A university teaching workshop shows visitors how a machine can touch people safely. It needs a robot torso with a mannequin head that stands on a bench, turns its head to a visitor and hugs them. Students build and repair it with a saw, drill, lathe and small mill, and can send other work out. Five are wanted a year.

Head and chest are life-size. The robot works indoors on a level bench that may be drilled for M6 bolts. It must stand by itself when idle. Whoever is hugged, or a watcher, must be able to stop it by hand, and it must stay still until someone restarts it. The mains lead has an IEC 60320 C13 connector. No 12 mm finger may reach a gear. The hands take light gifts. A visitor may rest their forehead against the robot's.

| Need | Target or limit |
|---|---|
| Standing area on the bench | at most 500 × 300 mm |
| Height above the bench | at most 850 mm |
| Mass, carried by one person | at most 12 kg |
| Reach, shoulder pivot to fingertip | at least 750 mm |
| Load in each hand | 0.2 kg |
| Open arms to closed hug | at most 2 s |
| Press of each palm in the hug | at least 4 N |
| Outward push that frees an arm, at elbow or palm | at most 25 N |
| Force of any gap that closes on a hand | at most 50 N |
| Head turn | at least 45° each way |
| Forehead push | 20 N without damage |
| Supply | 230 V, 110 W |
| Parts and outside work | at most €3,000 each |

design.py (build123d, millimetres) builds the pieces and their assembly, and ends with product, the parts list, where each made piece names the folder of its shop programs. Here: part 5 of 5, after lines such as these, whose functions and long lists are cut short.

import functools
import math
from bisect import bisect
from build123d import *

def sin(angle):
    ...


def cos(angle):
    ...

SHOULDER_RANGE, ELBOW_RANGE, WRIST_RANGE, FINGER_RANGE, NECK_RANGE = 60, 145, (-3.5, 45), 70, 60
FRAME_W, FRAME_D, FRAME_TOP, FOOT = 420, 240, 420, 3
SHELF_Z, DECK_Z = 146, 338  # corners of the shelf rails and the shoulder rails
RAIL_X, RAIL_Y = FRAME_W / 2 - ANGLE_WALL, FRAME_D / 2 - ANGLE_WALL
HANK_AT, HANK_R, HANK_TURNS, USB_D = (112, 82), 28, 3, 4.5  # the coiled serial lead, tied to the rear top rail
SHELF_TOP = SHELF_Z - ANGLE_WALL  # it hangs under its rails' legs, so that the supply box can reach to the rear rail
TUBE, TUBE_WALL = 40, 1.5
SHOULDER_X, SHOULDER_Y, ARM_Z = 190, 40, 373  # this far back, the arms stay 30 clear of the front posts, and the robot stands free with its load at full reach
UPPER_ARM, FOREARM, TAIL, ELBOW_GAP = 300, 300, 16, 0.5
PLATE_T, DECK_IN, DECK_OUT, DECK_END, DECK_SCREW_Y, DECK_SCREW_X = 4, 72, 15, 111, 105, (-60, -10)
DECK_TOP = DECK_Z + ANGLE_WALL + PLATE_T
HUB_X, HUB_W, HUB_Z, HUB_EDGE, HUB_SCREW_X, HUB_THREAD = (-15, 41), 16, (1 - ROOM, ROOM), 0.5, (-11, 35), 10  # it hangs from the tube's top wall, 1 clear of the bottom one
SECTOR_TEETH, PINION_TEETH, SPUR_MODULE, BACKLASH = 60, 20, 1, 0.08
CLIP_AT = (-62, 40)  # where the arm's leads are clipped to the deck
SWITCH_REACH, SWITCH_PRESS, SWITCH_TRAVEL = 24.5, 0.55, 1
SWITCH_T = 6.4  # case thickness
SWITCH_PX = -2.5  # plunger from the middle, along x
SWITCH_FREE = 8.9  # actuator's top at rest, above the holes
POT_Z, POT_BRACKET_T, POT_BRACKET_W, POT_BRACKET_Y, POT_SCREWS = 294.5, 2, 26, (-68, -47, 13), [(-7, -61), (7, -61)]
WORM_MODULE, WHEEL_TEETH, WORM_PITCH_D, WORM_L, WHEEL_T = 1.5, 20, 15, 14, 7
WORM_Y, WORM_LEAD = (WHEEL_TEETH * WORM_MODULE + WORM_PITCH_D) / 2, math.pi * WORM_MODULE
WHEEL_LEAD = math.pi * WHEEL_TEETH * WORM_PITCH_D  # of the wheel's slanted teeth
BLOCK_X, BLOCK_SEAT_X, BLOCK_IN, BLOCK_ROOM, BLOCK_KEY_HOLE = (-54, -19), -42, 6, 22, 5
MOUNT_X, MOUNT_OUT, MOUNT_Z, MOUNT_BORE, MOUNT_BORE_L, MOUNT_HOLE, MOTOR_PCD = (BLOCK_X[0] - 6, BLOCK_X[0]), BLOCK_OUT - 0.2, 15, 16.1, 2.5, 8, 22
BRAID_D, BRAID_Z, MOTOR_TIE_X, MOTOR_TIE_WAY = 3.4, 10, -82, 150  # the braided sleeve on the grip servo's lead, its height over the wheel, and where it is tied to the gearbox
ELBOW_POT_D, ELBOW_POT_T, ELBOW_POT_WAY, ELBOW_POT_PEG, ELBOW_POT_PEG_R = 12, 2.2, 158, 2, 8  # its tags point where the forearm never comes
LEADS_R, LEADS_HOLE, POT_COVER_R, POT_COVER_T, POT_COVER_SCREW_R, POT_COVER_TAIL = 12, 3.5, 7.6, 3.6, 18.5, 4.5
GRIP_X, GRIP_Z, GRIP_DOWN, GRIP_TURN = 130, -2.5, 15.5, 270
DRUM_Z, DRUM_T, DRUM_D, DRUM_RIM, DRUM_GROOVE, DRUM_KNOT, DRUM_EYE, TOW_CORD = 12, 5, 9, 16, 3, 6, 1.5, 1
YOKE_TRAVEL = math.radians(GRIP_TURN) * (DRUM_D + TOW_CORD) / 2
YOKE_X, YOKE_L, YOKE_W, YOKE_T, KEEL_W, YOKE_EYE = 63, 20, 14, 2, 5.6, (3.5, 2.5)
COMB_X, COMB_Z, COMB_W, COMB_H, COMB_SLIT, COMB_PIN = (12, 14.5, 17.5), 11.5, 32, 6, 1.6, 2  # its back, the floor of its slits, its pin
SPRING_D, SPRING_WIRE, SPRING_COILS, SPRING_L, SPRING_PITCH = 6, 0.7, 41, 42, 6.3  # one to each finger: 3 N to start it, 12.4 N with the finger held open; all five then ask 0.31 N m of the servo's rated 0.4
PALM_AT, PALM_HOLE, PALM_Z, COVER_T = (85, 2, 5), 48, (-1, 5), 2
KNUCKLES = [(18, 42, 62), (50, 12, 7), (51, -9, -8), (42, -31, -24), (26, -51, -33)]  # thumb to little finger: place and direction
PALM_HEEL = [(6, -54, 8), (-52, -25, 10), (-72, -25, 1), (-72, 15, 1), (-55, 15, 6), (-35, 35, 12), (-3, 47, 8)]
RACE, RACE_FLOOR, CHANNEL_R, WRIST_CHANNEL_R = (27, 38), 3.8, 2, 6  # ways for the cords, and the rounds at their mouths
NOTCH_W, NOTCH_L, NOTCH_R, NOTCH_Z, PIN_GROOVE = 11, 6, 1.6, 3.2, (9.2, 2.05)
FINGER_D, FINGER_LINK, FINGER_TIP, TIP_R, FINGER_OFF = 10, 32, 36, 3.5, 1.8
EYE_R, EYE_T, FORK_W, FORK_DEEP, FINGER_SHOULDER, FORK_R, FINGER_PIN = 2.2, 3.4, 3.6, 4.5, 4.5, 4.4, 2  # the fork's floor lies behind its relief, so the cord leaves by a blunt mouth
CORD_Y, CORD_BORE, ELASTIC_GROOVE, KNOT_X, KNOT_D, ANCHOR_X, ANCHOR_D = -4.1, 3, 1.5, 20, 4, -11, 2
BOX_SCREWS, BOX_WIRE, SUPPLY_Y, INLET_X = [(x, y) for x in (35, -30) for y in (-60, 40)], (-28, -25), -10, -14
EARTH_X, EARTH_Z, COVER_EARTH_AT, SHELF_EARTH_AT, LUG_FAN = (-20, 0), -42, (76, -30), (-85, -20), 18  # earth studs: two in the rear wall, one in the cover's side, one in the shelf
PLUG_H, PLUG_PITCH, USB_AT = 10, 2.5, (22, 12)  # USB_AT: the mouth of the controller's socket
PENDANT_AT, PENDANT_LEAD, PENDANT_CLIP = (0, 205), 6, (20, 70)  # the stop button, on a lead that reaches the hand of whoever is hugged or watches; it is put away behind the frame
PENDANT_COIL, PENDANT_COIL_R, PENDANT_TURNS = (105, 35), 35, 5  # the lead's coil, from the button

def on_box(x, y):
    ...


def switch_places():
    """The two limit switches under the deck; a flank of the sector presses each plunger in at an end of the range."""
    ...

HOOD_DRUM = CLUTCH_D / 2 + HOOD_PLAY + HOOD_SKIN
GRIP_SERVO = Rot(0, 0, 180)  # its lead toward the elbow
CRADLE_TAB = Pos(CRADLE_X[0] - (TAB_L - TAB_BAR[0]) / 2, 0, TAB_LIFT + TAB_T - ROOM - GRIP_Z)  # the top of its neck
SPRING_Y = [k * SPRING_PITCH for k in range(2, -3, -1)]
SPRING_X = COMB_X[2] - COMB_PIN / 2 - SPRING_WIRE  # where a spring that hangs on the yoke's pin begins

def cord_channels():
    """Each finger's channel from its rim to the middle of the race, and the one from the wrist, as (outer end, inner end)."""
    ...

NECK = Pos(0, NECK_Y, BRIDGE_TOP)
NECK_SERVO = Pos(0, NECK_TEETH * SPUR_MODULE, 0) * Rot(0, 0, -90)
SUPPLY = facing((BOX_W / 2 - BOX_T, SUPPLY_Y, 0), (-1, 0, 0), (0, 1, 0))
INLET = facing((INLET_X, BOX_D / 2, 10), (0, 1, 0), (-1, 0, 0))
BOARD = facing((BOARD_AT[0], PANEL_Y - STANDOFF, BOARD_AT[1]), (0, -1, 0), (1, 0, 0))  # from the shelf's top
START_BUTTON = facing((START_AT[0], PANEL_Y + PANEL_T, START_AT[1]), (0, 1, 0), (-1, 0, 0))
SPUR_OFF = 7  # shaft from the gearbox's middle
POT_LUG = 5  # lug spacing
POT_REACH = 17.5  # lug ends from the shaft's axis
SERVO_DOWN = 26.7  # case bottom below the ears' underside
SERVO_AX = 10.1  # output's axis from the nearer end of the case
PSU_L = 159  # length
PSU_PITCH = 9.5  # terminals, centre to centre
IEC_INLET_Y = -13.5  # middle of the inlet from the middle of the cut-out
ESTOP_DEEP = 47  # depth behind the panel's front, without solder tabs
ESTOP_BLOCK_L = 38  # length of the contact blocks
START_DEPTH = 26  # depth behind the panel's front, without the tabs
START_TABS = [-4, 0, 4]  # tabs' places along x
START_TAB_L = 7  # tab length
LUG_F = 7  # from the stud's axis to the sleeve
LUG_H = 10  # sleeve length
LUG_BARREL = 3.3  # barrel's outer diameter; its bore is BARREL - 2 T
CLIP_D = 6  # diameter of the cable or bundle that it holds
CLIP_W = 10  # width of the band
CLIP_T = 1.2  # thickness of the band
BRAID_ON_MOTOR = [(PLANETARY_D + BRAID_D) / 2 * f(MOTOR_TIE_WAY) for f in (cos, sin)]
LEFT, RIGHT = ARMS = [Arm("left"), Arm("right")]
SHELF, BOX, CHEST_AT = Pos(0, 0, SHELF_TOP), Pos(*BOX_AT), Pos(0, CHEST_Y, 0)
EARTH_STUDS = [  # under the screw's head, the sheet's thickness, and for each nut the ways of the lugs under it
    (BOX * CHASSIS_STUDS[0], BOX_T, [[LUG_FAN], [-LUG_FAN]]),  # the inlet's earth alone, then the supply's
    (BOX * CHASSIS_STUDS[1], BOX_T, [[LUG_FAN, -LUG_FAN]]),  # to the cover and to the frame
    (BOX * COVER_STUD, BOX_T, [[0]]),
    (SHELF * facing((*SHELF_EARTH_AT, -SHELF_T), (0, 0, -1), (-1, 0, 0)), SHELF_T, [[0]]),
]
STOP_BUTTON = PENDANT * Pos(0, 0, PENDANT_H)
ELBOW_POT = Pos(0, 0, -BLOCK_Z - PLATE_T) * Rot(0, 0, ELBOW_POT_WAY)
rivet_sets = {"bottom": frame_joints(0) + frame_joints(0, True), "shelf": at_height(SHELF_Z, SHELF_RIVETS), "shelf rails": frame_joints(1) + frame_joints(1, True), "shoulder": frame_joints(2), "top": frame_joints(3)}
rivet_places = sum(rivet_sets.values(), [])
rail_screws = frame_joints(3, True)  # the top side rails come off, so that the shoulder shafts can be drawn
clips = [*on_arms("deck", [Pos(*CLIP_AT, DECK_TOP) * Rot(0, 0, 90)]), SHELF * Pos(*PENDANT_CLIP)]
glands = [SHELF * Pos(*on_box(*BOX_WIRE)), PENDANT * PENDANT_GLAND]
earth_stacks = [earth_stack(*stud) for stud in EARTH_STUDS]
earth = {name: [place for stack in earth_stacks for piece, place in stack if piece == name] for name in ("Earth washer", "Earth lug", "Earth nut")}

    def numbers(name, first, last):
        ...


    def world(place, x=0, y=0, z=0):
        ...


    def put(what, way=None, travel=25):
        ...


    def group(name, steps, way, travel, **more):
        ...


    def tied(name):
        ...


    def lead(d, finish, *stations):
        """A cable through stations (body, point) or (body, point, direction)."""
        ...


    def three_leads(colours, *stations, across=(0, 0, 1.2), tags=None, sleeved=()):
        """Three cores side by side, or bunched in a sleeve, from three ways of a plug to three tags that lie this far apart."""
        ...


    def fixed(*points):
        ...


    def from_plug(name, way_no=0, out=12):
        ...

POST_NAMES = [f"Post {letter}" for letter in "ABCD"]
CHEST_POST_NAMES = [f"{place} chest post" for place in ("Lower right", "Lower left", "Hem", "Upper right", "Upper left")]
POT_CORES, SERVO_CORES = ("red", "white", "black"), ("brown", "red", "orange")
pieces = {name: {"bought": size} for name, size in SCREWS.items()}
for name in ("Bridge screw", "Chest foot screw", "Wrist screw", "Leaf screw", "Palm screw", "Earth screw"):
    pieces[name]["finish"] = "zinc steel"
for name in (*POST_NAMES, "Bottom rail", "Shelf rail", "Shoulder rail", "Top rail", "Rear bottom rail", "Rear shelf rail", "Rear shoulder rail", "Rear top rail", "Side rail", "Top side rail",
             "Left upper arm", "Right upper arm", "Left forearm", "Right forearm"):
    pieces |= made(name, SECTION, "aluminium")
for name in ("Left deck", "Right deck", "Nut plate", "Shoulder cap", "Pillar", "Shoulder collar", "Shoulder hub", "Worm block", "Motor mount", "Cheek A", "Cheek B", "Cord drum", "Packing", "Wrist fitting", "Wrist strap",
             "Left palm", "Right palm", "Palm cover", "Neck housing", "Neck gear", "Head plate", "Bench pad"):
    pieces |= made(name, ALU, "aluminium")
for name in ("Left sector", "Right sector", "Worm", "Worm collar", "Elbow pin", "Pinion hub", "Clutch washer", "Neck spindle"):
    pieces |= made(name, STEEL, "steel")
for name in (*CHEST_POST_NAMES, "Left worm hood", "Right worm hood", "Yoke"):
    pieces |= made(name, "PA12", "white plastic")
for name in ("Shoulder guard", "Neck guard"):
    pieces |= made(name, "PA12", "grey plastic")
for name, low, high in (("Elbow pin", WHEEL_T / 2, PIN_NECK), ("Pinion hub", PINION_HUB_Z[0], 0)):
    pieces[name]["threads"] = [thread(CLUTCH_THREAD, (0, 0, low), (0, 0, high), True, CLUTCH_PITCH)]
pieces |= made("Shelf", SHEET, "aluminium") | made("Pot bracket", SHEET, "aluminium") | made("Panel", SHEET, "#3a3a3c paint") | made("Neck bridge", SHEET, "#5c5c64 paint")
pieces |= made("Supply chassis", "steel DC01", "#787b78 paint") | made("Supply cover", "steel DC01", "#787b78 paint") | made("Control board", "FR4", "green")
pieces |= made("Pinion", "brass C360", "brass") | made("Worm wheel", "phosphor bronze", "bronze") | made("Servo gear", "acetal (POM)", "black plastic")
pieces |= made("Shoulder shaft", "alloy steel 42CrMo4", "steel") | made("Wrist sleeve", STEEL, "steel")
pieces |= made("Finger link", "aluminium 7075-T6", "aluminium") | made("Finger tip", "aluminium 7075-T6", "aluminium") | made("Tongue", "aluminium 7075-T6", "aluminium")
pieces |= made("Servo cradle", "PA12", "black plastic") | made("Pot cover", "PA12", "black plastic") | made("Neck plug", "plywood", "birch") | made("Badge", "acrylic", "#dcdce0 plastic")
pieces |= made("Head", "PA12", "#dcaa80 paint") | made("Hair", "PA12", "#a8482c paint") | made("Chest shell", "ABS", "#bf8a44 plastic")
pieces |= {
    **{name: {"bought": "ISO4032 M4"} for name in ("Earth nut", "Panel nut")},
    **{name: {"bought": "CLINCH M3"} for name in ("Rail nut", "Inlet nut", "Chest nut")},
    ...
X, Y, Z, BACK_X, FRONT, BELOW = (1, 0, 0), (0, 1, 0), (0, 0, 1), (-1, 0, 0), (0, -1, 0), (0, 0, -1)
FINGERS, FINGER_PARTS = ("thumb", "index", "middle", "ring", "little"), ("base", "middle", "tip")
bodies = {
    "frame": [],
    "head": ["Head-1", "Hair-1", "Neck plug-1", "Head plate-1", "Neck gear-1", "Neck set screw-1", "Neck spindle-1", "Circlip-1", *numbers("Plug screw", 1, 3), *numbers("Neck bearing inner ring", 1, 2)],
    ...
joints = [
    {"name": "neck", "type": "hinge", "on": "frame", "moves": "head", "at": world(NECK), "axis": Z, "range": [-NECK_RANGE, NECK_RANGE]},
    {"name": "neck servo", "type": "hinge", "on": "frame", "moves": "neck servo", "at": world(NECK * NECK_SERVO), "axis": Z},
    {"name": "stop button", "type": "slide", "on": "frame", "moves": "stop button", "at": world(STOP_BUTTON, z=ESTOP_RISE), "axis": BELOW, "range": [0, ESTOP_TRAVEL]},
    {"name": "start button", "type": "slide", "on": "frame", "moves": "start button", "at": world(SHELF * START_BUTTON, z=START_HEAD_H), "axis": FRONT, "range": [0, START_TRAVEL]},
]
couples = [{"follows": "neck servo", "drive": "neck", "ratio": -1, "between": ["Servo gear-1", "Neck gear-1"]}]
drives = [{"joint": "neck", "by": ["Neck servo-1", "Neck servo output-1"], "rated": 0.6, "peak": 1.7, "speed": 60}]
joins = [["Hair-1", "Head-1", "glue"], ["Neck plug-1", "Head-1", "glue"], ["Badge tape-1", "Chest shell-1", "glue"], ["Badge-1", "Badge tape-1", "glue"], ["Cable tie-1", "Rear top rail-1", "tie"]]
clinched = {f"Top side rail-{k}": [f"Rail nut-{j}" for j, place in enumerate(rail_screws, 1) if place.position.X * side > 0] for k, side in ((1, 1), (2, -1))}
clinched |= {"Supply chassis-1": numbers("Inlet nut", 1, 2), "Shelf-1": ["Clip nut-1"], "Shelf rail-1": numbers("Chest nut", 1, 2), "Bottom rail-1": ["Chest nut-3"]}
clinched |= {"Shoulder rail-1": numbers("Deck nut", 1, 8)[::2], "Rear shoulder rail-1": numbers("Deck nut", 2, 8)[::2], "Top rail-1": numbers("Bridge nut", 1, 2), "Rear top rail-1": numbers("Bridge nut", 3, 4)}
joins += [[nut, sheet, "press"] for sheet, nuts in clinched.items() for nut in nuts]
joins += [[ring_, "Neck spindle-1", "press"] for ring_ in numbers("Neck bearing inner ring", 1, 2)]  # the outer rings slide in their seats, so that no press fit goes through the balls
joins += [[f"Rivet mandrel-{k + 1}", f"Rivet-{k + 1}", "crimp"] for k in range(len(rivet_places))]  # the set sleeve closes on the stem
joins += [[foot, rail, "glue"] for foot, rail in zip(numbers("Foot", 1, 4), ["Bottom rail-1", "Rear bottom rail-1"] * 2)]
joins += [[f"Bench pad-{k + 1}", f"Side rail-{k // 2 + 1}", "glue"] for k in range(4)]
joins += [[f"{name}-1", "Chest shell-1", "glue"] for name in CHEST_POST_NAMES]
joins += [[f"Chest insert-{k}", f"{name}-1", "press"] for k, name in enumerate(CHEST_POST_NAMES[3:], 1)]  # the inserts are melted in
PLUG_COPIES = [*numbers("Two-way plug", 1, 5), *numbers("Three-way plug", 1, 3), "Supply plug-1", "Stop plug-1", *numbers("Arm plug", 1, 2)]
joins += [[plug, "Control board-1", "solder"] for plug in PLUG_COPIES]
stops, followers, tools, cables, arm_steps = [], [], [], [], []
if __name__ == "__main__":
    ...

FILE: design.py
    for n, arm in enumerate(ARMS):
        side, Side = arm.name, arm.name.title()
        one = lambda name: f"{name}-{n + 1}"
        some = lambda name, count: numbers(name, n * count + 1, (n + 1) * count)
        upper, fore, hand, pinion, worm, drum, yoke = (f"{side} {part}" for part in ("upper arm", "forearm", "hand", "pinion", "worm", "drum", "yoke"))
        deck, sector, upper_tube, hood, tube_, palm = (f"{Side} {part}-1" for part in ("deck", "sector", "upper arm", "worm hood", "forearm", "palm"))
        elbow_clutch, shoulder_clutch = ([f"Clutch washer-{k}", *numbers("Clutch spring", 2 * k - 1, 2 * k), f"Clutch nut-{k}"] for k in (n + 1, n + 3))
        links, tips, pins, bushes = some("Finger link", 10), some("Finger tip", 5), some("Finger pin", 15), some("Elbow bush", 2)
        cheeks = [one("Cheek B"), one("Cheek A")][::arm.side]  # lower, upper
        outer, inner, worm_outer, worm_inner = (some(f"{name} bearing {part} ring", 2) for name in ("Shoulder", "Worm") for part in ("outer", "inner"))
        bodies[upper] = [upper_tube, sector, hood, *inner, *cheeks, *bushes, *worm_outer, *(c for name in ("Cheek screw", "Cheek dowel", "Block screw", "Mount screw") for c in some(name, 4)),
                         *(c for name in ("Shoulder collar", "Hub screw", "Cross pin", "Elbow motor screw") for c in some(name, 2)), *map(one, ("Shoulder hub", "Shoulder shaft", "Stop pin", "Pot set screw", "Shoulder pot shaft")),
                         *map(one, ("Worm block", "Motor mount", "Elbow gearbox", "Elbow motor", "Motor tie", "Elbow pot", "Pot cover", "Pot cover screw"))]
        bodies[worm] = [*worm_inner, *map(one, ("Worm", "Worm collar", "Worm set screw", "Elbow motor shaft"))]
        # Only their clutches hold the pinion to its hub and the worm wheel to the forearm, and let them slip when a person pushes free; each pair is one body here
        bodies[pinion] = [*shoulder_clutch, *map(one, ("Pinion", "Pinion hub", "Pinion set screw", "Shoulder motor shaft"))]
        bodies[fore] = [tube_, *elbow_clutch, *some("Friction washer", 2), *some("Tongue screw", 3), *some("Grip servo screw", 4), *some("Cradle screw", 2), *some("Strap screw", 2),
                        *map(one, ("Elbow pin", "Elbow pot rotor", "Tongue", "Worm wheel", "Packing", "Servo cradle", "Cradle tie", "Grip servo", "Wrist strap"))]
        bodies[drum] = [*map(one, ("Grip servo output", "Cord drum", "Drum screw"))]
        bodies[yoke] = [*some("Finger spring", 5), *map(one, ("Yoke", "Yoke pin", "Yoke washer", "Yoke screw"))]
        bodies[hand] = [palm, one("Palm cover"), one("Wrist fitting"), *pins[::3], *some("Palm screw", 5), *(c for name in ("Wave washer", "Wrist sleeve", "Wrist screw", "Leaf screw") for c in some(name, 2))]

        def hinge(name, on, moves, place, way=BELOW, span=None, **more):
            joints.append({"name": f"{side} {name}", "type": "hinge", "on": on, "moves": moves, "at": arm.at(place), "axis": arm.axis(place, *way), **({"range": span} if span else {}), **more})

        hinge("shoulder", "frame", upper, arm.upper, span=[-arm.shoulder, SHOULDER_RANGE - arm.shoulder])
        hinge("pinion", "frame", pinion, arm.pinion)
        hinge("elbow", upper, fore, arm.pin, span=[-arm.elbow, ELBOW_RANGE - arm.elbow])
        hinge("worm", upper, worm, arm.worm, (0, 0, arm.side))
        hinge("wrist", fore, hand, arm.tip, span=[end - arm.wrist for end in WRIST_RANGE], holds_by=[some("Wave washer", 2)[0], tube_])
        hinge("grip", fore, drum, arm.grip, BELOW, [0, GRIP_TURN])
        joints.append({"name": yoke, "type": "slide", "on": fore, "moves": yoke, "at": arm.at(arm.yoke), "axis": arm.way(arm.yoke, *BACK_X), "range": [0, YOKE_TRAVEL]})
        for end, plunger, place in zip(("back", "fore"), some("Limit switch plunger", 2), switch_places()):
            bodies[f"{side} {end} limit"] = [plunger]
            joints.append({"name": f"{side} {end} limit", "type": "slide", "on": "frame", "moves": f"{side} {end} limit", "at": arm.at(arm.deck * place, SWITCH_PX, SWITCH_FREE, SWITCH_T / 2),
                           "axis": arm.way(arm.deck * place, *FRONT), "range": [0, SWITCH_TRAVEL]})
            followers.append({"joint": f"{side} {end} limit", "between": [plunger, sector], "toward": -1})
        stops += [{"joint": f"{side} wrist", "at": end - arm.wrist, "between": [one("Wrist fitting"), tube_]} for end in WRIST_RANGE]
        couples += [{"follows": f"{side} pinion", "drive": f"{side} shoulder", "ratio": -SECTOR_TEETH / PINION_TEETH, "between": [one("Pinion"), sector]},
                    {"follows": f"{side} worm", "drive": f"{side} elbow", "ratio": -WHEEL_TEETH, "between": [one("Worm"), one("Worm wheel")]},
                    {"follows": yoke, "drive": f"{side} grip", "ratio": YOKE_TRAVEL / GRIP_TURN, "cable": True}]
        drives += [{"joint": f"{side} shoulder", "by": [one("Shoulder motor"), one("Shoulder motor shaft")], "rated": 2.5, "peak": 5.6, "speed": 35},  # both clutches slip at the peak
                   {"joint": f"{side} elbow", "by": [one("Elbow gearbox"), one("Elbow motor shaft")], "rated": 2, "peak": 2.8, "speed": 55},
                   {"joint": f"{side} grip", "by": [one("Grip servo"), one("Grip servo output")], "rated": 0.4, "peak": 1.2, "speed": 270}]
        tools.append({"on": palm, "at": arm.at(arm.palm, z=PALM_Z[1]), "payload_kg": 0.2})
        joins += [[a, b, "press"] for a, b in [*zip(outer, (deck, one("Shoulder cap"))), *zip(bushes, cheeks), *((dowel, one("Worm block")) for dowel in some("Cheek dowel", 4)), *((ring_, one("Worm")) for ring_ in worm_inner),
                                               (one("Stop pin"), sector), (one("Tongue"), one("Elbow pin")), *((pin, one("Shoulder shaft")) for pin in some("Cross pin", 2))]]
        joins += [[one("Yoke pin"), one("Yoke"), "glue"], [one("Motor tie"), one("Elbow gearbox"), "tie"], [one("Cradle tie"), one("Servo cradle"), "tie"]]
        cables.append(lead(TOW_CORD, "white UHMWPE cord", (drum, arm.at(arm.grip, 0, -(DRUM_D + TOW_CORD) / 2, DRUM_Z + DRUM_T / 2)), (yoke, arm.at(arm.yoke, YOKE_EYE[0], -(KEEL_W + TOW_CORD) / 2, COMB_Z))))

        finger_steps = []
        for f, (finger, places) in enumerate(zip(FINGERS, arm.fingers)):
            parts, held = [f"{side} {finger} {part}" for part in FINGER_PARTS], [*links[2 * f:2 * f + 2], tips[f]]
            for k, part in enumerate(parts):
                bodies[part] = [held[k], *pins[3 * f + k + 1:3 * f + 3][:1]]
                hinge(f"{finger} {FINGER_PARTS[k]}", parts[k - 1] if k else hand, part, places[k], span=[0, FINGER_RANGE])
                couples.append({"follows": part, "drive": yoke, "ratio": FINGER_RANGE / YOKE_TRAVEL, "cable": True})  # one cord shares its stroke among three joints as they meet the work
            joins += [[pins[3 * f + k + 1], held[k], "press"] for k in range(2)]
            out, across = arm.way(places[0], *X), arm.way(places[0], *Z)
            finger_steps += group(f"{side} {finger}", [put(held[0]), put(held[1], out), put(pins[3 * f + 1], across), put(held[2], out), put(pins[3 * f + 2], across), put(pins[3 * f], across)], arm.way(arm.palm, *BELOW), 20)
            # The cord runs from its spring through the wrist's axis, round the palm's hole and along the finger's inner side; the elastic along its back, knotted at 3 N, opens it again.
            channel = cord_channels()[f]
            end, deep = math.degrees(math.atan2(channel[1][1], channel[1][0])), RACE_FLOOR - 0.7 - 0.8 * (f % 3)
            first, last = (150, end + 10) if f < 2 else (-150, end - 10)
            turns = [first + (last - first) * k / 6 for k in range(7)]
            cables.append(lead(0.8, "white UHMWPE cord", (yoke, arm.at(arm.yoke, SPRING_X + SPRING_L, SPRING_Y[f], COMB_Z)), (fore, arm.at(arm.tip, -15, SPRING_Y[f] / 6 - 2, 1)),
                               (hand, arm.at(arm.hand, 0, PALM_AT[1] - deep, 0)), (hand, arm.at(arm.palm, PALM_HEEL[2][0], -PALM_AT[2], deep)),
                               (hand, arm.at(arm.palm, -RACE[1] - 4, -PALM_AT[2], deep)), (hand, arm.at(arm.palm, -RACE[1] + 2, -PALM_AT[2], deep)), *((hand, arm.at(arm.palm, (RACE[0] + 2) * cos(a), (RACE[0] + 2) * sin(a), deep)) for a in turns),
                               (hand, arm.at(arm.palm, channel[1][0] + 3 * cos(KNUCKLES[f][2]), channel[1][1] + 3 * sin(KNUCKLES[f][2]), deep), arm.way(places[0], *X)), (hand, arm.at(places[0], -NOTCH_L, 0.6 - RACE_FLOOR)),
                               *((part, arm.at(place, x, CORD_Y)) for part, place, far in zip(parts, places, (FINGER_LINK - 8, FINGER_LINK - 8, KNOT_X)) for x in (FINGER_SHOULDER + 1, far))))
            cables.append(lead(1.2, "black elastic cord", (hand, arm.at(places[0], ANCHOR_X, 0.5)), (hand, arm.at(places[0], ANCHOR_X, COVER_T + 1), arm.way(places[0], *Y)), (hand, arm.at(places[0], ANCHOR_X + 3, COVER_T + 1.7), arm.way(places[0], *X)), (hand, arm.at(places[0], -3, EYE_R + 0.7)),
                               *((part, arm.at(place, x, EYE_R + 0.65)) for part, place, far in zip(parts, places, (FINGER_LINK - 4, FINGER_LINK - 4, KNOT_X - 1)) for x in (FINGER_SHOULDER, far))))

        way = lambda frame, *v: arm.way(frame, *v)
        ahead, behind, inward, outward = (way(arm.pin, *v) for v in (X, BACK_X, FRONT, Y))
        hand_steps = [put(palm), *finger_steps, put(one("Palm cover"), way(arm.hand, *Y)), put(some("Palm screw", 5), way(arm.hand, *Y)), put(one("Wrist fitting"), way(arm.hand, *Y)), put(some("Leaf screw", 2), way(arm.hand, *Y))]
        yoke_steps = [put(one("Yoke")), put(some("Finger spring", 5), way(arm.yoke, *X)), put(one("Yoke pin"), way(arm.yoke, *Y), 35)]
        grip_steps = [put(one("Servo cradle")), put([one("Grip servo"), one("Grip servo output")], Z), put(some("Grip servo screw", 4), Z), tied(one("Cradle tie")), put(one("Cord drum"), Z), put(one("Drum screw"), Z),
                      *group(yoke, yoke_steps, Z, 20), put(one("Yoke washer"), BELOW), put(one("Yoke screw"), BELOW)]
        fore_steps = [put(tube_), *group(f"{side} grip drive", grip_steps, way(arm.tip, *X), 240), put(some("Cradle screw", 2), BELOW), put(one("Wrist strap"), way(arm.tip, *Y)), put(some("Strap screw", 2), way(arm.tip, *Y)),
                      *group(f"{side} hand", hand_steps, way(arm.tip, *X), 40), *(put(c, w) for name in ("Wave washer", "Wrist sleeve", "Wrist screw") for c, w in zip(some(name, 2), (Z, BELOW)))]
        thrust, dowels, cheek_screws, collars, cross_pins = some("Friction washer", 2), some("Cheek dowel", 4), some("Cheek screw", 4), some("Shoulder collar", 2), some("Cross pin", 2)
        pin_steps = [put(one("Elbow pin")), *(put(c, Z, 45) for c in (one("Tongue"), thrust[0], one("Worm wheel"), thrust[1], *elbow_clutch))]
        motor_steps = [put([*map(one, ("Elbow gearbox", "Elbow motor", "Elbow motor shaft"))]), put(one("Motor mount"), ahead), put(some("Elbow motor screw", 2), ahead)]
        # Each worm bearing is pressed on by its inner ring; its outer ring slides into the block.
        elbow_steps = [put(one("Worm block")), put(dowels[::2], Z), put(dowels[1::2], BELOW), *group(worm, [put(one("Worm")), put([worm_outer[0], worm_inner[0]], behind, 40)], ahead, 45),
                       put([worm_outer[1], worm_inner[1]], behind), put(one("Worm collar"), behind), *group(f"{side} elbow motor", motor_steps, behind, 20), put(some("Mount screw", 4), behind),
                       put(one("Worm set screw"), inward), put(hood, ahead, 30), *group(f"{side} elbow hinge", pin_steps, BELOW, 50, lead=WHEEL_LEAD, at=arm.at(arm.pin)),
                       *group(f"{side} lower cheek", [put(cheeks[0]), put(bushes[0], Z)], BELOW, 25), put(cheek_screws[1::2], BELOW), *group(f"{side} upper cheek", [put(cheeks[1]), put(bushes[1], BELOW)], Z, 25),
                       put(cheek_screws[::2], Z), put([one("Elbow pot"), one("Elbow pot rotor")], BELOW), put(one("Pot cover"), BELOW), put(one("Pot cover screw"), BELOW), tied(one("Motor tie"))]
        whole_arm = [put(upper_tube), put(one("Shoulder hub"), behind, 60), put(collars[0], Z), put(some("Hub screw", 2), Z), *group(f"{side} elbow drive", elbow_steps, ahead, 140),
                     put(some("Block screw", 4), outward), put(one("Packing"), BELOW), *group(f"{side} forearm", fore_steps, way(arm.fore, *X), 80), put(some("Tongue screw", 3), BELOW)]
        pot_steps = [put(one("Pot bracket")), put([one("Shoulder pot"), one("Shoulder pot shaft")], BELOW), put(one("Shoulder pot nut"), Z)]
        pinion_steps = [put(one("Pinion hub")), *(put(c, BELOW) for c in (one("Pinion"), *shoulder_clutch))]
        shoulder_steps = [put(deck), put([outer[0], inner[0]], Z), put([one("Shoulder motor"), one("Shoulder motor shaft")], Z, 30), put(some("Shoulder motor screw", 4), BELOW),
                          put(some("Pillar", 3), Z), put(some("Pillar screw", 6)[:3], BELOW), put(collars[1], Z), *group(f"{side} arm", whole_arm, Z, 80),
                          *group(f"{side} cap", [put(one("Shoulder cap")), put([outer[1], inner[1]], BELOW)], Z, 20), put(some("Pillar screw", 6)[3:], Z), put(one("Shoulder shaft"), Z, 100), put(cross_pins[1], inward, 35),
                          *group(f"{side} sector", [put(sector), put(one("Stop pin"), Z)], BELOW, 35), put(cross_pins[0], ahead), *group(pinion, pinion_steps, BELOW, 30), put(one("Pinion set screw"), way(arm.pinion, *X)),
                          put(some("Nut plate", 2), way(arm.deck, *X)), put([c for part in ("", " plunger", " terminals") for c in some("Limit switch" + part, 2)], BELOW), put(some("Switch screw", 4), BELOW),
                          put(one("Shoulder guard"), BELOW, 40), put(some("Guard screw", 2), BELOW),
                          *group(f"{side} shoulder pot", pot_steps, BELOW, 40), put(some("Pot bracket screw", 2), BELOW), put(one("Pot set screw"), behind), *(put(one(name), Z) for name in ("Cable clip", "Clip washer", "Clip screw"))]
        arm_steps += [*group(f"{side} shoulder", shoulder_steps, Z, 140), put(some("Deck screw", 4), Z)]

        # The leads of motor, pot and servo run from the arm's plug through the clip, in a slack loop to the upper arm, past its hub and down its inner wall.
        def into_arm(way_no, z, lane, beside, above=0):
            start = from_plug(f"{side} arm", way_no)
            rise = [(start[1][1][0] + 8, 50 - lane, 276), (20, 64 - lane, 312 - lane)] if arm.side > 0 else [(start[1][1][0] + 4, 48 - lane, 280), (-112, 50 - lane, 298), (-86, 68, 328 - lane)]
            clip = arm.deck * Pos(CLIP_AT[0], CLIP_AT[1] + beside, DECK_TOP + CLIP_T + CLIP_D / 2 + above)
            return [*start, *fixed(*rise, arm.at(clip, -30, 0, -3)), *(("frame", arm.at(clip, x), way(clip, *X)) for x in (-CLIP_W, CLIP_W / 2 + 1)), *fixed(arm.at(clip, 20, 0, 7), arm.at(clip, 28, -2, 24 + z)),
                    *((upper, arm.at(arm.upper, x, 14, z), ahead) for x in (-TAIL - 6, HUB_X[1] + 5))]

        channel_y = (TUBE_WALL + BLOCK_IN) / 2
        terminal = MOUNT_X[0] - 71
        cables += [lead(1.6, colour, *into_arm(way_no, z, lane, -1.5, 0.8 * s), (upper, arm.at(arm.pin, terminal - 25, WORM_Y, 9 * s)), (upper, arm.at(arm.pin, terminal, WORM_Y, 9.1 * s), ahead))
                   for colour, way_no, z, lane, s in (("red", -3.5, 2, 0, 1), ("orange", -2.5, -2, 3, -1))]
        pot = arm.pin * ELBOW_POT
        cables += three_leads(POT_CORES, *into_arm(-0.5, -7, 6, 0), *((upper, arm.at(arm.pin, x, channel_y, -11), ahead) for x in (terminal - 30, BLOCK_X[1] + 3)),
                              *((upper, arm.at(pot, LEADS_R, 0, z), BELOW) for z in (PLATE_T - 1, 0.6 - ELBOW_POT_T)), tags=way(pot, 0, 1.1, 0))
        servo = arm.grip * GRIP_SERVO * Pos(SERVO_AX, 0, 4 - GRIP_DOWN)
        # Across the elbow the servo's lead lies in a braided sleeve that is tied to each link. It winds on the hood's smooth drum, and the slack in the forearm pays out the 35 that this takes.
        bend, tab = HOOD_DRUM + BRAID_D / 2 + 0.1, arm.grip * CRADLE_TAB * Pos(0, 0, BRAID_D / 2)
        on_drum = lambda body, frame, a: (body, arm.at(frame, bend * cos(a), bend * sin(a), BRAID_Z), way(frame, sin(a), -cos(a), 0))
        braid = [*((upper, arm.at(arm.pin, MOTOR_TIE_X + x, WORM_Y + BRAID_ON_MOTOR[0], BRAID_ON_MOTOR[1]), ahead) for x in (-8, 2)), *((upper, arm.at(arm.pin, x, channel_y, BRAID_Z), ahead) for x in (MOUNT_X[0], BLOCK_X[1] - 1)),
                 *(on_drum(upper, arm.pin, a) for a in (145, 115, 85)), on_drum(fore, arm.fore, 80), *((fore, arm.at(arm.fore, *p), way(arm.fore, *X)) for p in ((20, 8, BRAID_Z), (50, 34, BRAID_Z), (79, 7, 0))),
                 *((fore, arm.at(tab, x), way(arm.fore, *X)) for x in (-4, 4))]
        cables.append(lead(BRAID_D, "black braid", *braid))
        cables += three_leads(SERVO_CORES, *into_arm(2.5, 7, 9, 1.3), (upper, arm.at(arm.pin, terminal - 30, channel_y, 11), ahead), *braid, *((fore, arm.at(servo, x), way(arm.fore, *X)) for x in (4, 0)),
                              tags=way(servo, 0, 1.2, 0), sleeved=braid)
        for way_no, s, colour in ((-0.5, 1, "red"), (0.5, -1, "black")):
            start = from_plug(f"{side} motor", way_no)
            cables.append(lead(1.6, colour, *start, *fixed((start[1][1][0] + 10, 38, 282), (arm.side * 92, SHOULDER_Y + 11 * s, 345), arm.at(arm.deck, -88, 11 * s, 398), arm.at(arm.deck, -66, 11 * s, 407), arm.at(arm.motor, 11 * s, -SPUR_OFF - 1.5, -62))))
        lugs = arm.put(arm.deck * Pos(0, 0, POT_Z) * Rot(0, 0, -90))
        start = from_plug(f"{side} angle")
        cables += three_leads(POT_CORES, *start, *fixed((start[1][1][0] + 6 * arm.side, 40, 230), (arm.side * 145, SHOULDER_Y, 268), world(lugs, 0, -POT_REACH - 8, -8), world(lugs, 0, -POT_REACH, -4)),
                              across=(0, 1.2, 0), tags=(0, POT_LUG, 0))
        tags = [[arm.at(arm.deck * place, x, -9.3, SWITCH_T / 2) for x in (-8, 8)] for place in switch_places()]
        for way_no, tag, y in ((-0.5, tags[1][1], 26), (0.5, tags[0][0], -26)):
            start = from_plug(f"{side} limits", way_no)
            cables.append(lead(1.4, "orange", *start, *fixed((start[1][1][0] + 10 * arm.side, 32, 236), arm.at(arm.deck, -60, y, 296), (tag[0] - 14 * arm.side, tag[1], 314), (tag[0], tag[1], tag[2] - 8), (tag[0], tag[1], tag[2] - 1.6))))
        cables.append(lead(1.4, "orange", *fixed(*((p[0], p[1], p[2] + dz) for p, dz in ((tags[1][0], -1.6), (tags[1][0], -8))), arm.at(arm.deck, 16, 0, 318), *((p[0], p[1], p[2] + dz) for p, dz in ((tags[0][1], -8), (tags[0][1], -1.6))))))

    # Mains: 230 V from the switched inlet, with a T3.15 A fuse in the live core, to the supply. The inlet's earth has a lug and a nut of its own on the chassis.
    # Two links with insulated 4.8 receptacles join the inlet's fused live tab and its neutral tab to the two poles of the switch
    # Supply, cover and frame (at the bare shelf, which is riveted to its rails) each have their own earth lead, with a lug at each stud; paint is kept off the studs' seats.
    # 12 V, 12.5 A from the supply to the board, fused there at 7.5 A. It feeds the controller, and through the stop button's own contact (its lead, the stop plug), a relay and a diode, all drives.
    # The relay holds itself in: the start button (start plug) charges the drives' capacitors through 10 ohms until it closes, and after a stop nothing moves until that is pressed again.
    # Its coil lies ahead of the diode, so a motor that is turned by hand can't close it.
    # 12 V drives: four DRV8871 bridges, each limited to 1.4 A, with a shunt, amplifier and filter to the controller: shoulder motors (0.6 A rated) by the motor plugs, elbow motors (0.7 A rated) by the arm plugs.
    # 5 V, 4.5 A from the XL4015 step-down converter behind the diode: neck servo (2 A stalled) by the neck plug, grip servos (0.6 A each with all fingers held open) by the arm plugs.
    # The coil's side of the diode feeds the chain of four limit switches to an input, so the controller halts for a limit and for the stop button alike.
    # 5 V, 0.1 A from the controller: shoulder pots by the angle plugs, elbow pots by the arm plugs. The USB lead is the serial link.
    # The elbows have no limit switches: their pots end the travel, and past it the clutches slip.
    screw_terminal = lambda k, out=0, up=0: world(BOX * SUPPLY, PSU_L / 2 - 5 + out, -40.75 + k * PSU_PITCH, 18.5 + up)
    tab = lambda x, y, out=0: world(BOX * INLET, x, y, -32 - out)
    lug = lambda k, way=1: ("frame", world(earth["Earth lug"][k], LUG_F + LUG_H, 0, LUG_BARREL / 2), Plane(earth["Earth lug"][k]).x_dir * way)
    under_inlet = lambda x, way=FRONT: ("frame", world(BOX, x, 78, -17), way)
    in_box = lambda *points: fixed(*(world(BOX, *p) for p in points))
    for colour, (x, y), k, pin in (("brown", (-4, 17.5), 0, (-7, IEC_INLET_Y - 2)), ("blue", (-4, 10.5), 1, (7, IEC_INLET_Y - 2))):
        crown = tab((pin[0] - x) / 2, (pin[1] + y) / 2, math.dist(pin, (-x, y)) / 2)
        cables.append(lead(2.4, colour, ("frame", tab(*pin), FRONT), ("frame", crown), ("frame", tab(-x, y), Y)))
        cables.append(lead(2.4, colour, *fixed(tab(x, y), tab(x, y, 8), screw_terminal(k, -22, 20), screw_terminal(k, -4, 16), screw_terminal(k, 0, 3))))
    x, y = on_box(*BOX_WIRE)
    for stations in ([("frame", tab(0, -11.5), FRONT), ("frame", world(BOX, -21, 51, -9), (-1, 0, -1)), ("frame", world(BOX, -28, 61, -17), Y), under_inlet(-28, Y), lug(0, -1)],
                     [lug(1), under_inlet(-12), *in_box((-6, 56, -12), (0, 50, 6)), *fixed(screw_terminal(2, -4, 14), screw_terminal(2, 0, 3))],
                     [lug(2), under_inlet(-8), *in_box((-8, 50, -24), (-6, -20, -34), (-20, -46, -40), (-33, -20, -38), (-37, 30, -31)), lug(4, -1)],  # long enough to lay the cover aside
                     [lug(3), under_inlet(7), *in_box((0, 48, -19), (-22, -8, 4)), *fixed(*((x, y - 1.9, SHELF_TOP + z) for z in (-26, -8, 22, 32)), (x + 14, y - 8, 194), (x + 30, y - 14, 182), (x + 46, SHELF_EARTH_AT[1], 156)), lug(5, -1)]):
        cables.append(lead(2.4, "green and yellow", *stations))
    for colour, k, way_no, shift in (("black", 4, 0.5, 1.4), ("red", 6, -0.5, -1.4)):
        cables.append(lead(2.6, colour, *from_plug("supply", way_no), *fixed((x + 2 * shift, 26, 198), (x + 2 * shift, y + 6, 196), *((x + shift, y + 0.6, SHELF_TOP + z) for z in (32, 22, -8, -18)), world(BOX, -20, 10, -4),
                                                                             screw_terminal(k, -16, 20), screw_terminal(k, -2, 14), screw_terminal(k, 0, 3))))
    for way_no, x in ((-0.5, START_TABS[2]), (0.5, START_TABS[1])):
        cables.append(lead(1.6, "green", *from_plug("start", way_no), *fixed((-46, 44, 228 - 4 * way_no), *(world(SHELF * START_BUTTON, x, 0, -START_DEPTH - START_TAB_L - out) for out in (10, 0)))))

    # The stop button's lead is 2 x 1 mm2 and 1.6 m long; it is clipped to the shelf, and lies coiled beside the button.
    middle, floor = (PENDANT_AT[0] + PENDANT_COIL[0], PENDANT_AT[1] + PENDANT_COIL[1]), PENDANT_LEAD / 2
    coil = [(middle[0] + PENDANT_COIL_R * sin(a), middle[1] - PENDANT_COIL_R * cos(a), floor + PENDANT_LEAD * a / 360) for a in range(0, 360 * PENDANT_TURNS - 45, 45)]
    sheath = [*fixed((-150, 30, 185), (-110, 22, 156), (-20, 24, SHELF_TOP + floor + 1)), *(("frame", world(clips[2], 0, y, CLIP_T + floor), Y) for y in (-CLIP_W, CLIP_W)),
              *fixed((PENDANT_CLIP[0], RAIL_Y, SHELF_Z + PENDANT_LEAD), (PENDANT_CLIP[0] + 12, 170, 120), (coil[-1][0] - 22, coil[-1][1] + 48, 70), *coil[::-1]), *(("frame", world(glands[1], z=z), BACK_X) for z in (26, -8))]
    cables.append(lead(PENDANT_LEAD, "grey", *sheath))
    for s, colour in ((-1, "brown"), (1, "blue")):
        terminal = [world(STOP_BUTTON, x, s * y, 8 - ESTOP_DEEP) for x, y in ((18, 8), (10, 25), (2, 24), (0, ESTOP_BLOCK_L / 2 - 5))]
        cables.append(lead(2.2, colour, *from_plug("stop", s), *sheath, *fixed(*terminal)))
    cables += three_leads(SERVO_CORES, *from_plug("neck"), *fixed((-106, 26, 290), (-40, -34, 360), world(NECK * NECK_SERVO, 19, 0, -44), world(NECK * NECK_SERVO, 18, 0, -27), world(NECK * NECK_SERVO, SERVO_AX, 0, 4 - SERVO_DOWN)), across=(1.2, 0, 0))
    hank = [(HANK_AT[0] - HANK_R * cos(a), HANK_AT[1] + HANK_R * sin(a), FRAME_TOP + USB_D * (0.5 + max(a - 90, 0) / 360)) for a in range(0, 360 * HANK_TURNS - 135, 45)]
    cables.append(lead(USB_D, "white", *fixed(world(SHELF * BOARD * Pos(*USB_AT), z=6), world(SHELF * BOARD * Pos(*USB_AT), x=14, z=12), (-56, 40, 270), (-20, 42, 310), (62, 54, 392), *hank, (132, 50, 432), (102, 8, 410), (92, -2, 330), (124, 6, 180), (150, -40, SHELF_TOP + USB_D))))

    def from_outside(places, *names):
        """One step for each side from which these fasteners go in; places: their numbers and places."""
        sides = [(w, [k for k, place in places if Plane(place).z_dir.dot(Vector(*w)) > 0.9]) for w in (FRONT, Y, X, BACK_X, Z)]
        return [put([f"{name}-{k}" for k in ks for name in names], w) for w, ks in sides if ks]

    def rivets(name):
        return from_outside([*enumerate(rivet_sets[name], rivet_places.index(rivet_sets[name][0]) + 1)], "Rivet", "Rivet mandrel")

    def with_nuts(rail, inside, way, travel=25, more=()):
        return group(rail.lower(), [put(rail), put(clinched[rail], inside), *more], way, travel)

    def earth_steps(k):
        out, steps = Plane(EARTH_STUDS[k][0]).z_dir, []
        for name, place in earth_stacks[k]:
            number = earth[name].index(place) + 1
            steps.append(put([f"{part}-{number}" for part in ([name, "Earth lug sleeve"] if name == "Earth lug" else [name])], -out, 15))
        return [put(f"Earth screw-{k + 1}", out), *steps]

    supply_steps = [put("Supply chassis-1"), put(numbers("Inlet nut", 1, 2), FRONT), put("Power supply-1", BACK_X, 90), put(numbers("Supply screw", 1, 4), X), put(["Mains inlet-1", "Mains rocker-1"], Y, 40), put(numbers("Inlet screw", 1, 2), Y),
                    *earth_steps(0), *earth_steps(1), *group("supply cover", [put("Supply cover-1"), *earth_steps(2)], BACK_X, 95), put(numbers("Cover screw", 1, 2), BELOW)]
    panel_steps = [put("Panel-1", Z), put(numbers("Panel screw", 1, 2), Z), put(numbers("Panel nut", 1, 2), BELOW), put(numbers("Standoff", 1, 4), FRONT), put(numbers("Standoff screw", 1, 4), Y), *group("board", [put("Control board-1"), put(PLUG_COPIES, FRONT)], FRONT, 20),
                   put(numbers("Standoff screw", 5, 8), FRONT), put(["Start button body-1", "Start button-1"], Y, 40), put("Start button nut-1", FRONT, 40)]
    shelf_steps = [put("Shelf-1"), put("Clip nut-1", BELOW), *with_nuts("Shelf rail-1", Y, FRONT), put("Rear shelf rail-1", Y), put("Side rail-3", X), put("Side rail-4", BACK_X), *rivets("shelf"), put("Gland-1", Z), put("Gland nut-1", BELOW), *earth_steps(3),
                   *group("supply box", supply_steps, BELOW, 30), put(numbers("Box screw", 1, 4), Z), *panel_steps, *(put(f"{name}-3", Z) for name in ("Cable clip", "Clip washer", "Clip screw"))]
    lid_steps = [put("Stop box lid-1"), put(["Stop button body-1", "Stop button head-1"], Z), put("Stop button nut-1", BELOW), put("Stop button contacts-1", BELOW)]
    pendant_steps = [put("Stop box-1"), put("Gland-2", X), put("Gland nut-2", BACK_X), *group("stop button", lid_steps, Z, 30)]
    neck_rings = [[f"Neck bearing {part} ring-{k}" for part in ("outer", "inner")] for k in (1, 2)]
    bearing_steps = [put("Neck housing-1"), *group("neck spindle", [put("Neck spindle-1"), put(neck_rings[0], BELOW, 50)], Z, 50), put(neck_rings[1], BELOW), put("Circlip-1", BELOW)]
    neck_steps = [put("Neck bridge-1"), *group("neck bearing", bearing_steps, BELOW, 60), put(numbers("Housing screw", 1, 3), Z),
                  put(["Neck servo-1", "Neck servo output-1"], Z, 35), put(numbers("Neck servo screw", 1, 4), Z), put(numbers("Neck servo nut", 1, 4), BELOW), put("Servo gear-1", Z), put("Servo gear screw-1", Z),
                  put("Neck guard-1", Z), put(numbers("Neck guard screw", 1, 2), BELOW)]
    head_steps = [put("Head-1"), put("Hair-1", Z, 130), put("Neck plug-1", BELOW), put("Head plate-1", BELOW), put("Neck gear-1", BELOW), put(numbers("Plug screw", 1, 3), BELOW)]
    upper_posts = [step for k, name in enumerate(CHEST_POST_NAMES[3:], 1) for step in (*group(name.lower(), [put(f"{name}-1"), put(f"Chest insert-{k}", Y)], FRONT, 20), put(f"Chest screw-{k}", Y))]
    order = [put("Bottom rail-1"), put("Chest nut-3", Y), put("Side rail-1", X), put("Side rail-2", BACK_X), put("Rear bottom rail-1", Y), put([f"{name}-1" for name in POST_NAMES], Z, 30), *rivets("bottom"),
             put(numbers("Foot", 1, 4), BELOW), put(numbers("Bench pad", 1, 4), BELOW), *group("shelf", shelf_steps, Z, 400), *rivets("shelf rails"),
             *with_nuts("Shoulder rail-1", BELOW, Z, 90, upper_posts), *with_nuts("Rear shoulder rail-1", BELOW, Z, 90), *rivets("shoulder"),
             *arm_steps, *with_nuts("Top rail-1", Y, Z), *with_nuts("Rear top rail-1", FRONT, Z), *rivets("top"), *with_nuts("Top side rail-1", BACK_X, Z), *with_nuts("Top side rail-2", X, Z),
             *from_outside([*enumerate(rail_screws, 1)], "Rail screw"), tied("Cable tie-1"),
             *group("neck", neck_steps, Z, 50), put(numbers("Bridge screw", 1, 2), FRONT), put(numbers("Bridge screw", 3, 4), Y), *group("head", head_steps, Z, 30), put("Neck set screw-1", X),
             put([f"{name}-1" for name in CHEST_POST_NAMES[:3]], FRONT), put(numbers("Chest foot screw", 1, 3), FRONT), put("Chest shell-1", FRONT, 90), put("Badge tape-1", FRONT), put("Badge-1", FRONT),
             *group("pendant", pendant_steps, Y, 30)]

    def hug(shoulder, elbow, grip=0, arms=ARMS):
        return {f"{arm.name} {joint}": value for arm in arms for joint, value in (("shoulder", shoulder - arm.shoulder), ("elbow", elbow - arm.elbow), ("grip", grip))}

    show = [(hug(4, 37) | {"neck": 35}, 1.2), (hug(48, 82) | {"neck": -30}, 1.5), (hug(48, 82, 200), 0.8), (hug(41, 129, arms=[RIGHT]) | {"left grip": 0, "neck": 0}, 0.9), (hug(38, 118, arms=[LEFT]), 0.7),
            (hug(36, 80, arms=[LEFT]), 0.7), ({joint: 0 for joint in hug(0, 0)}, 1.7)]

    product = {
        "name": "Hugging robot torso with a mannequin head",
        "yearly": 5,
        "pieces": pieces,
        "bodies": bodies,
        "joins": joins,
        "joints": joints,
        "stops": stops,
        "couples": couples,
        "followers": followers,
        "drives": drives,
        "tools": tools,
        "cables": cables,
        "order": order,
        "show": [{"move": move, "seconds": seconds} for move, seconds in show],
        "spec": {"grams": 8500, "volts": 230, "watts": 110},
    }
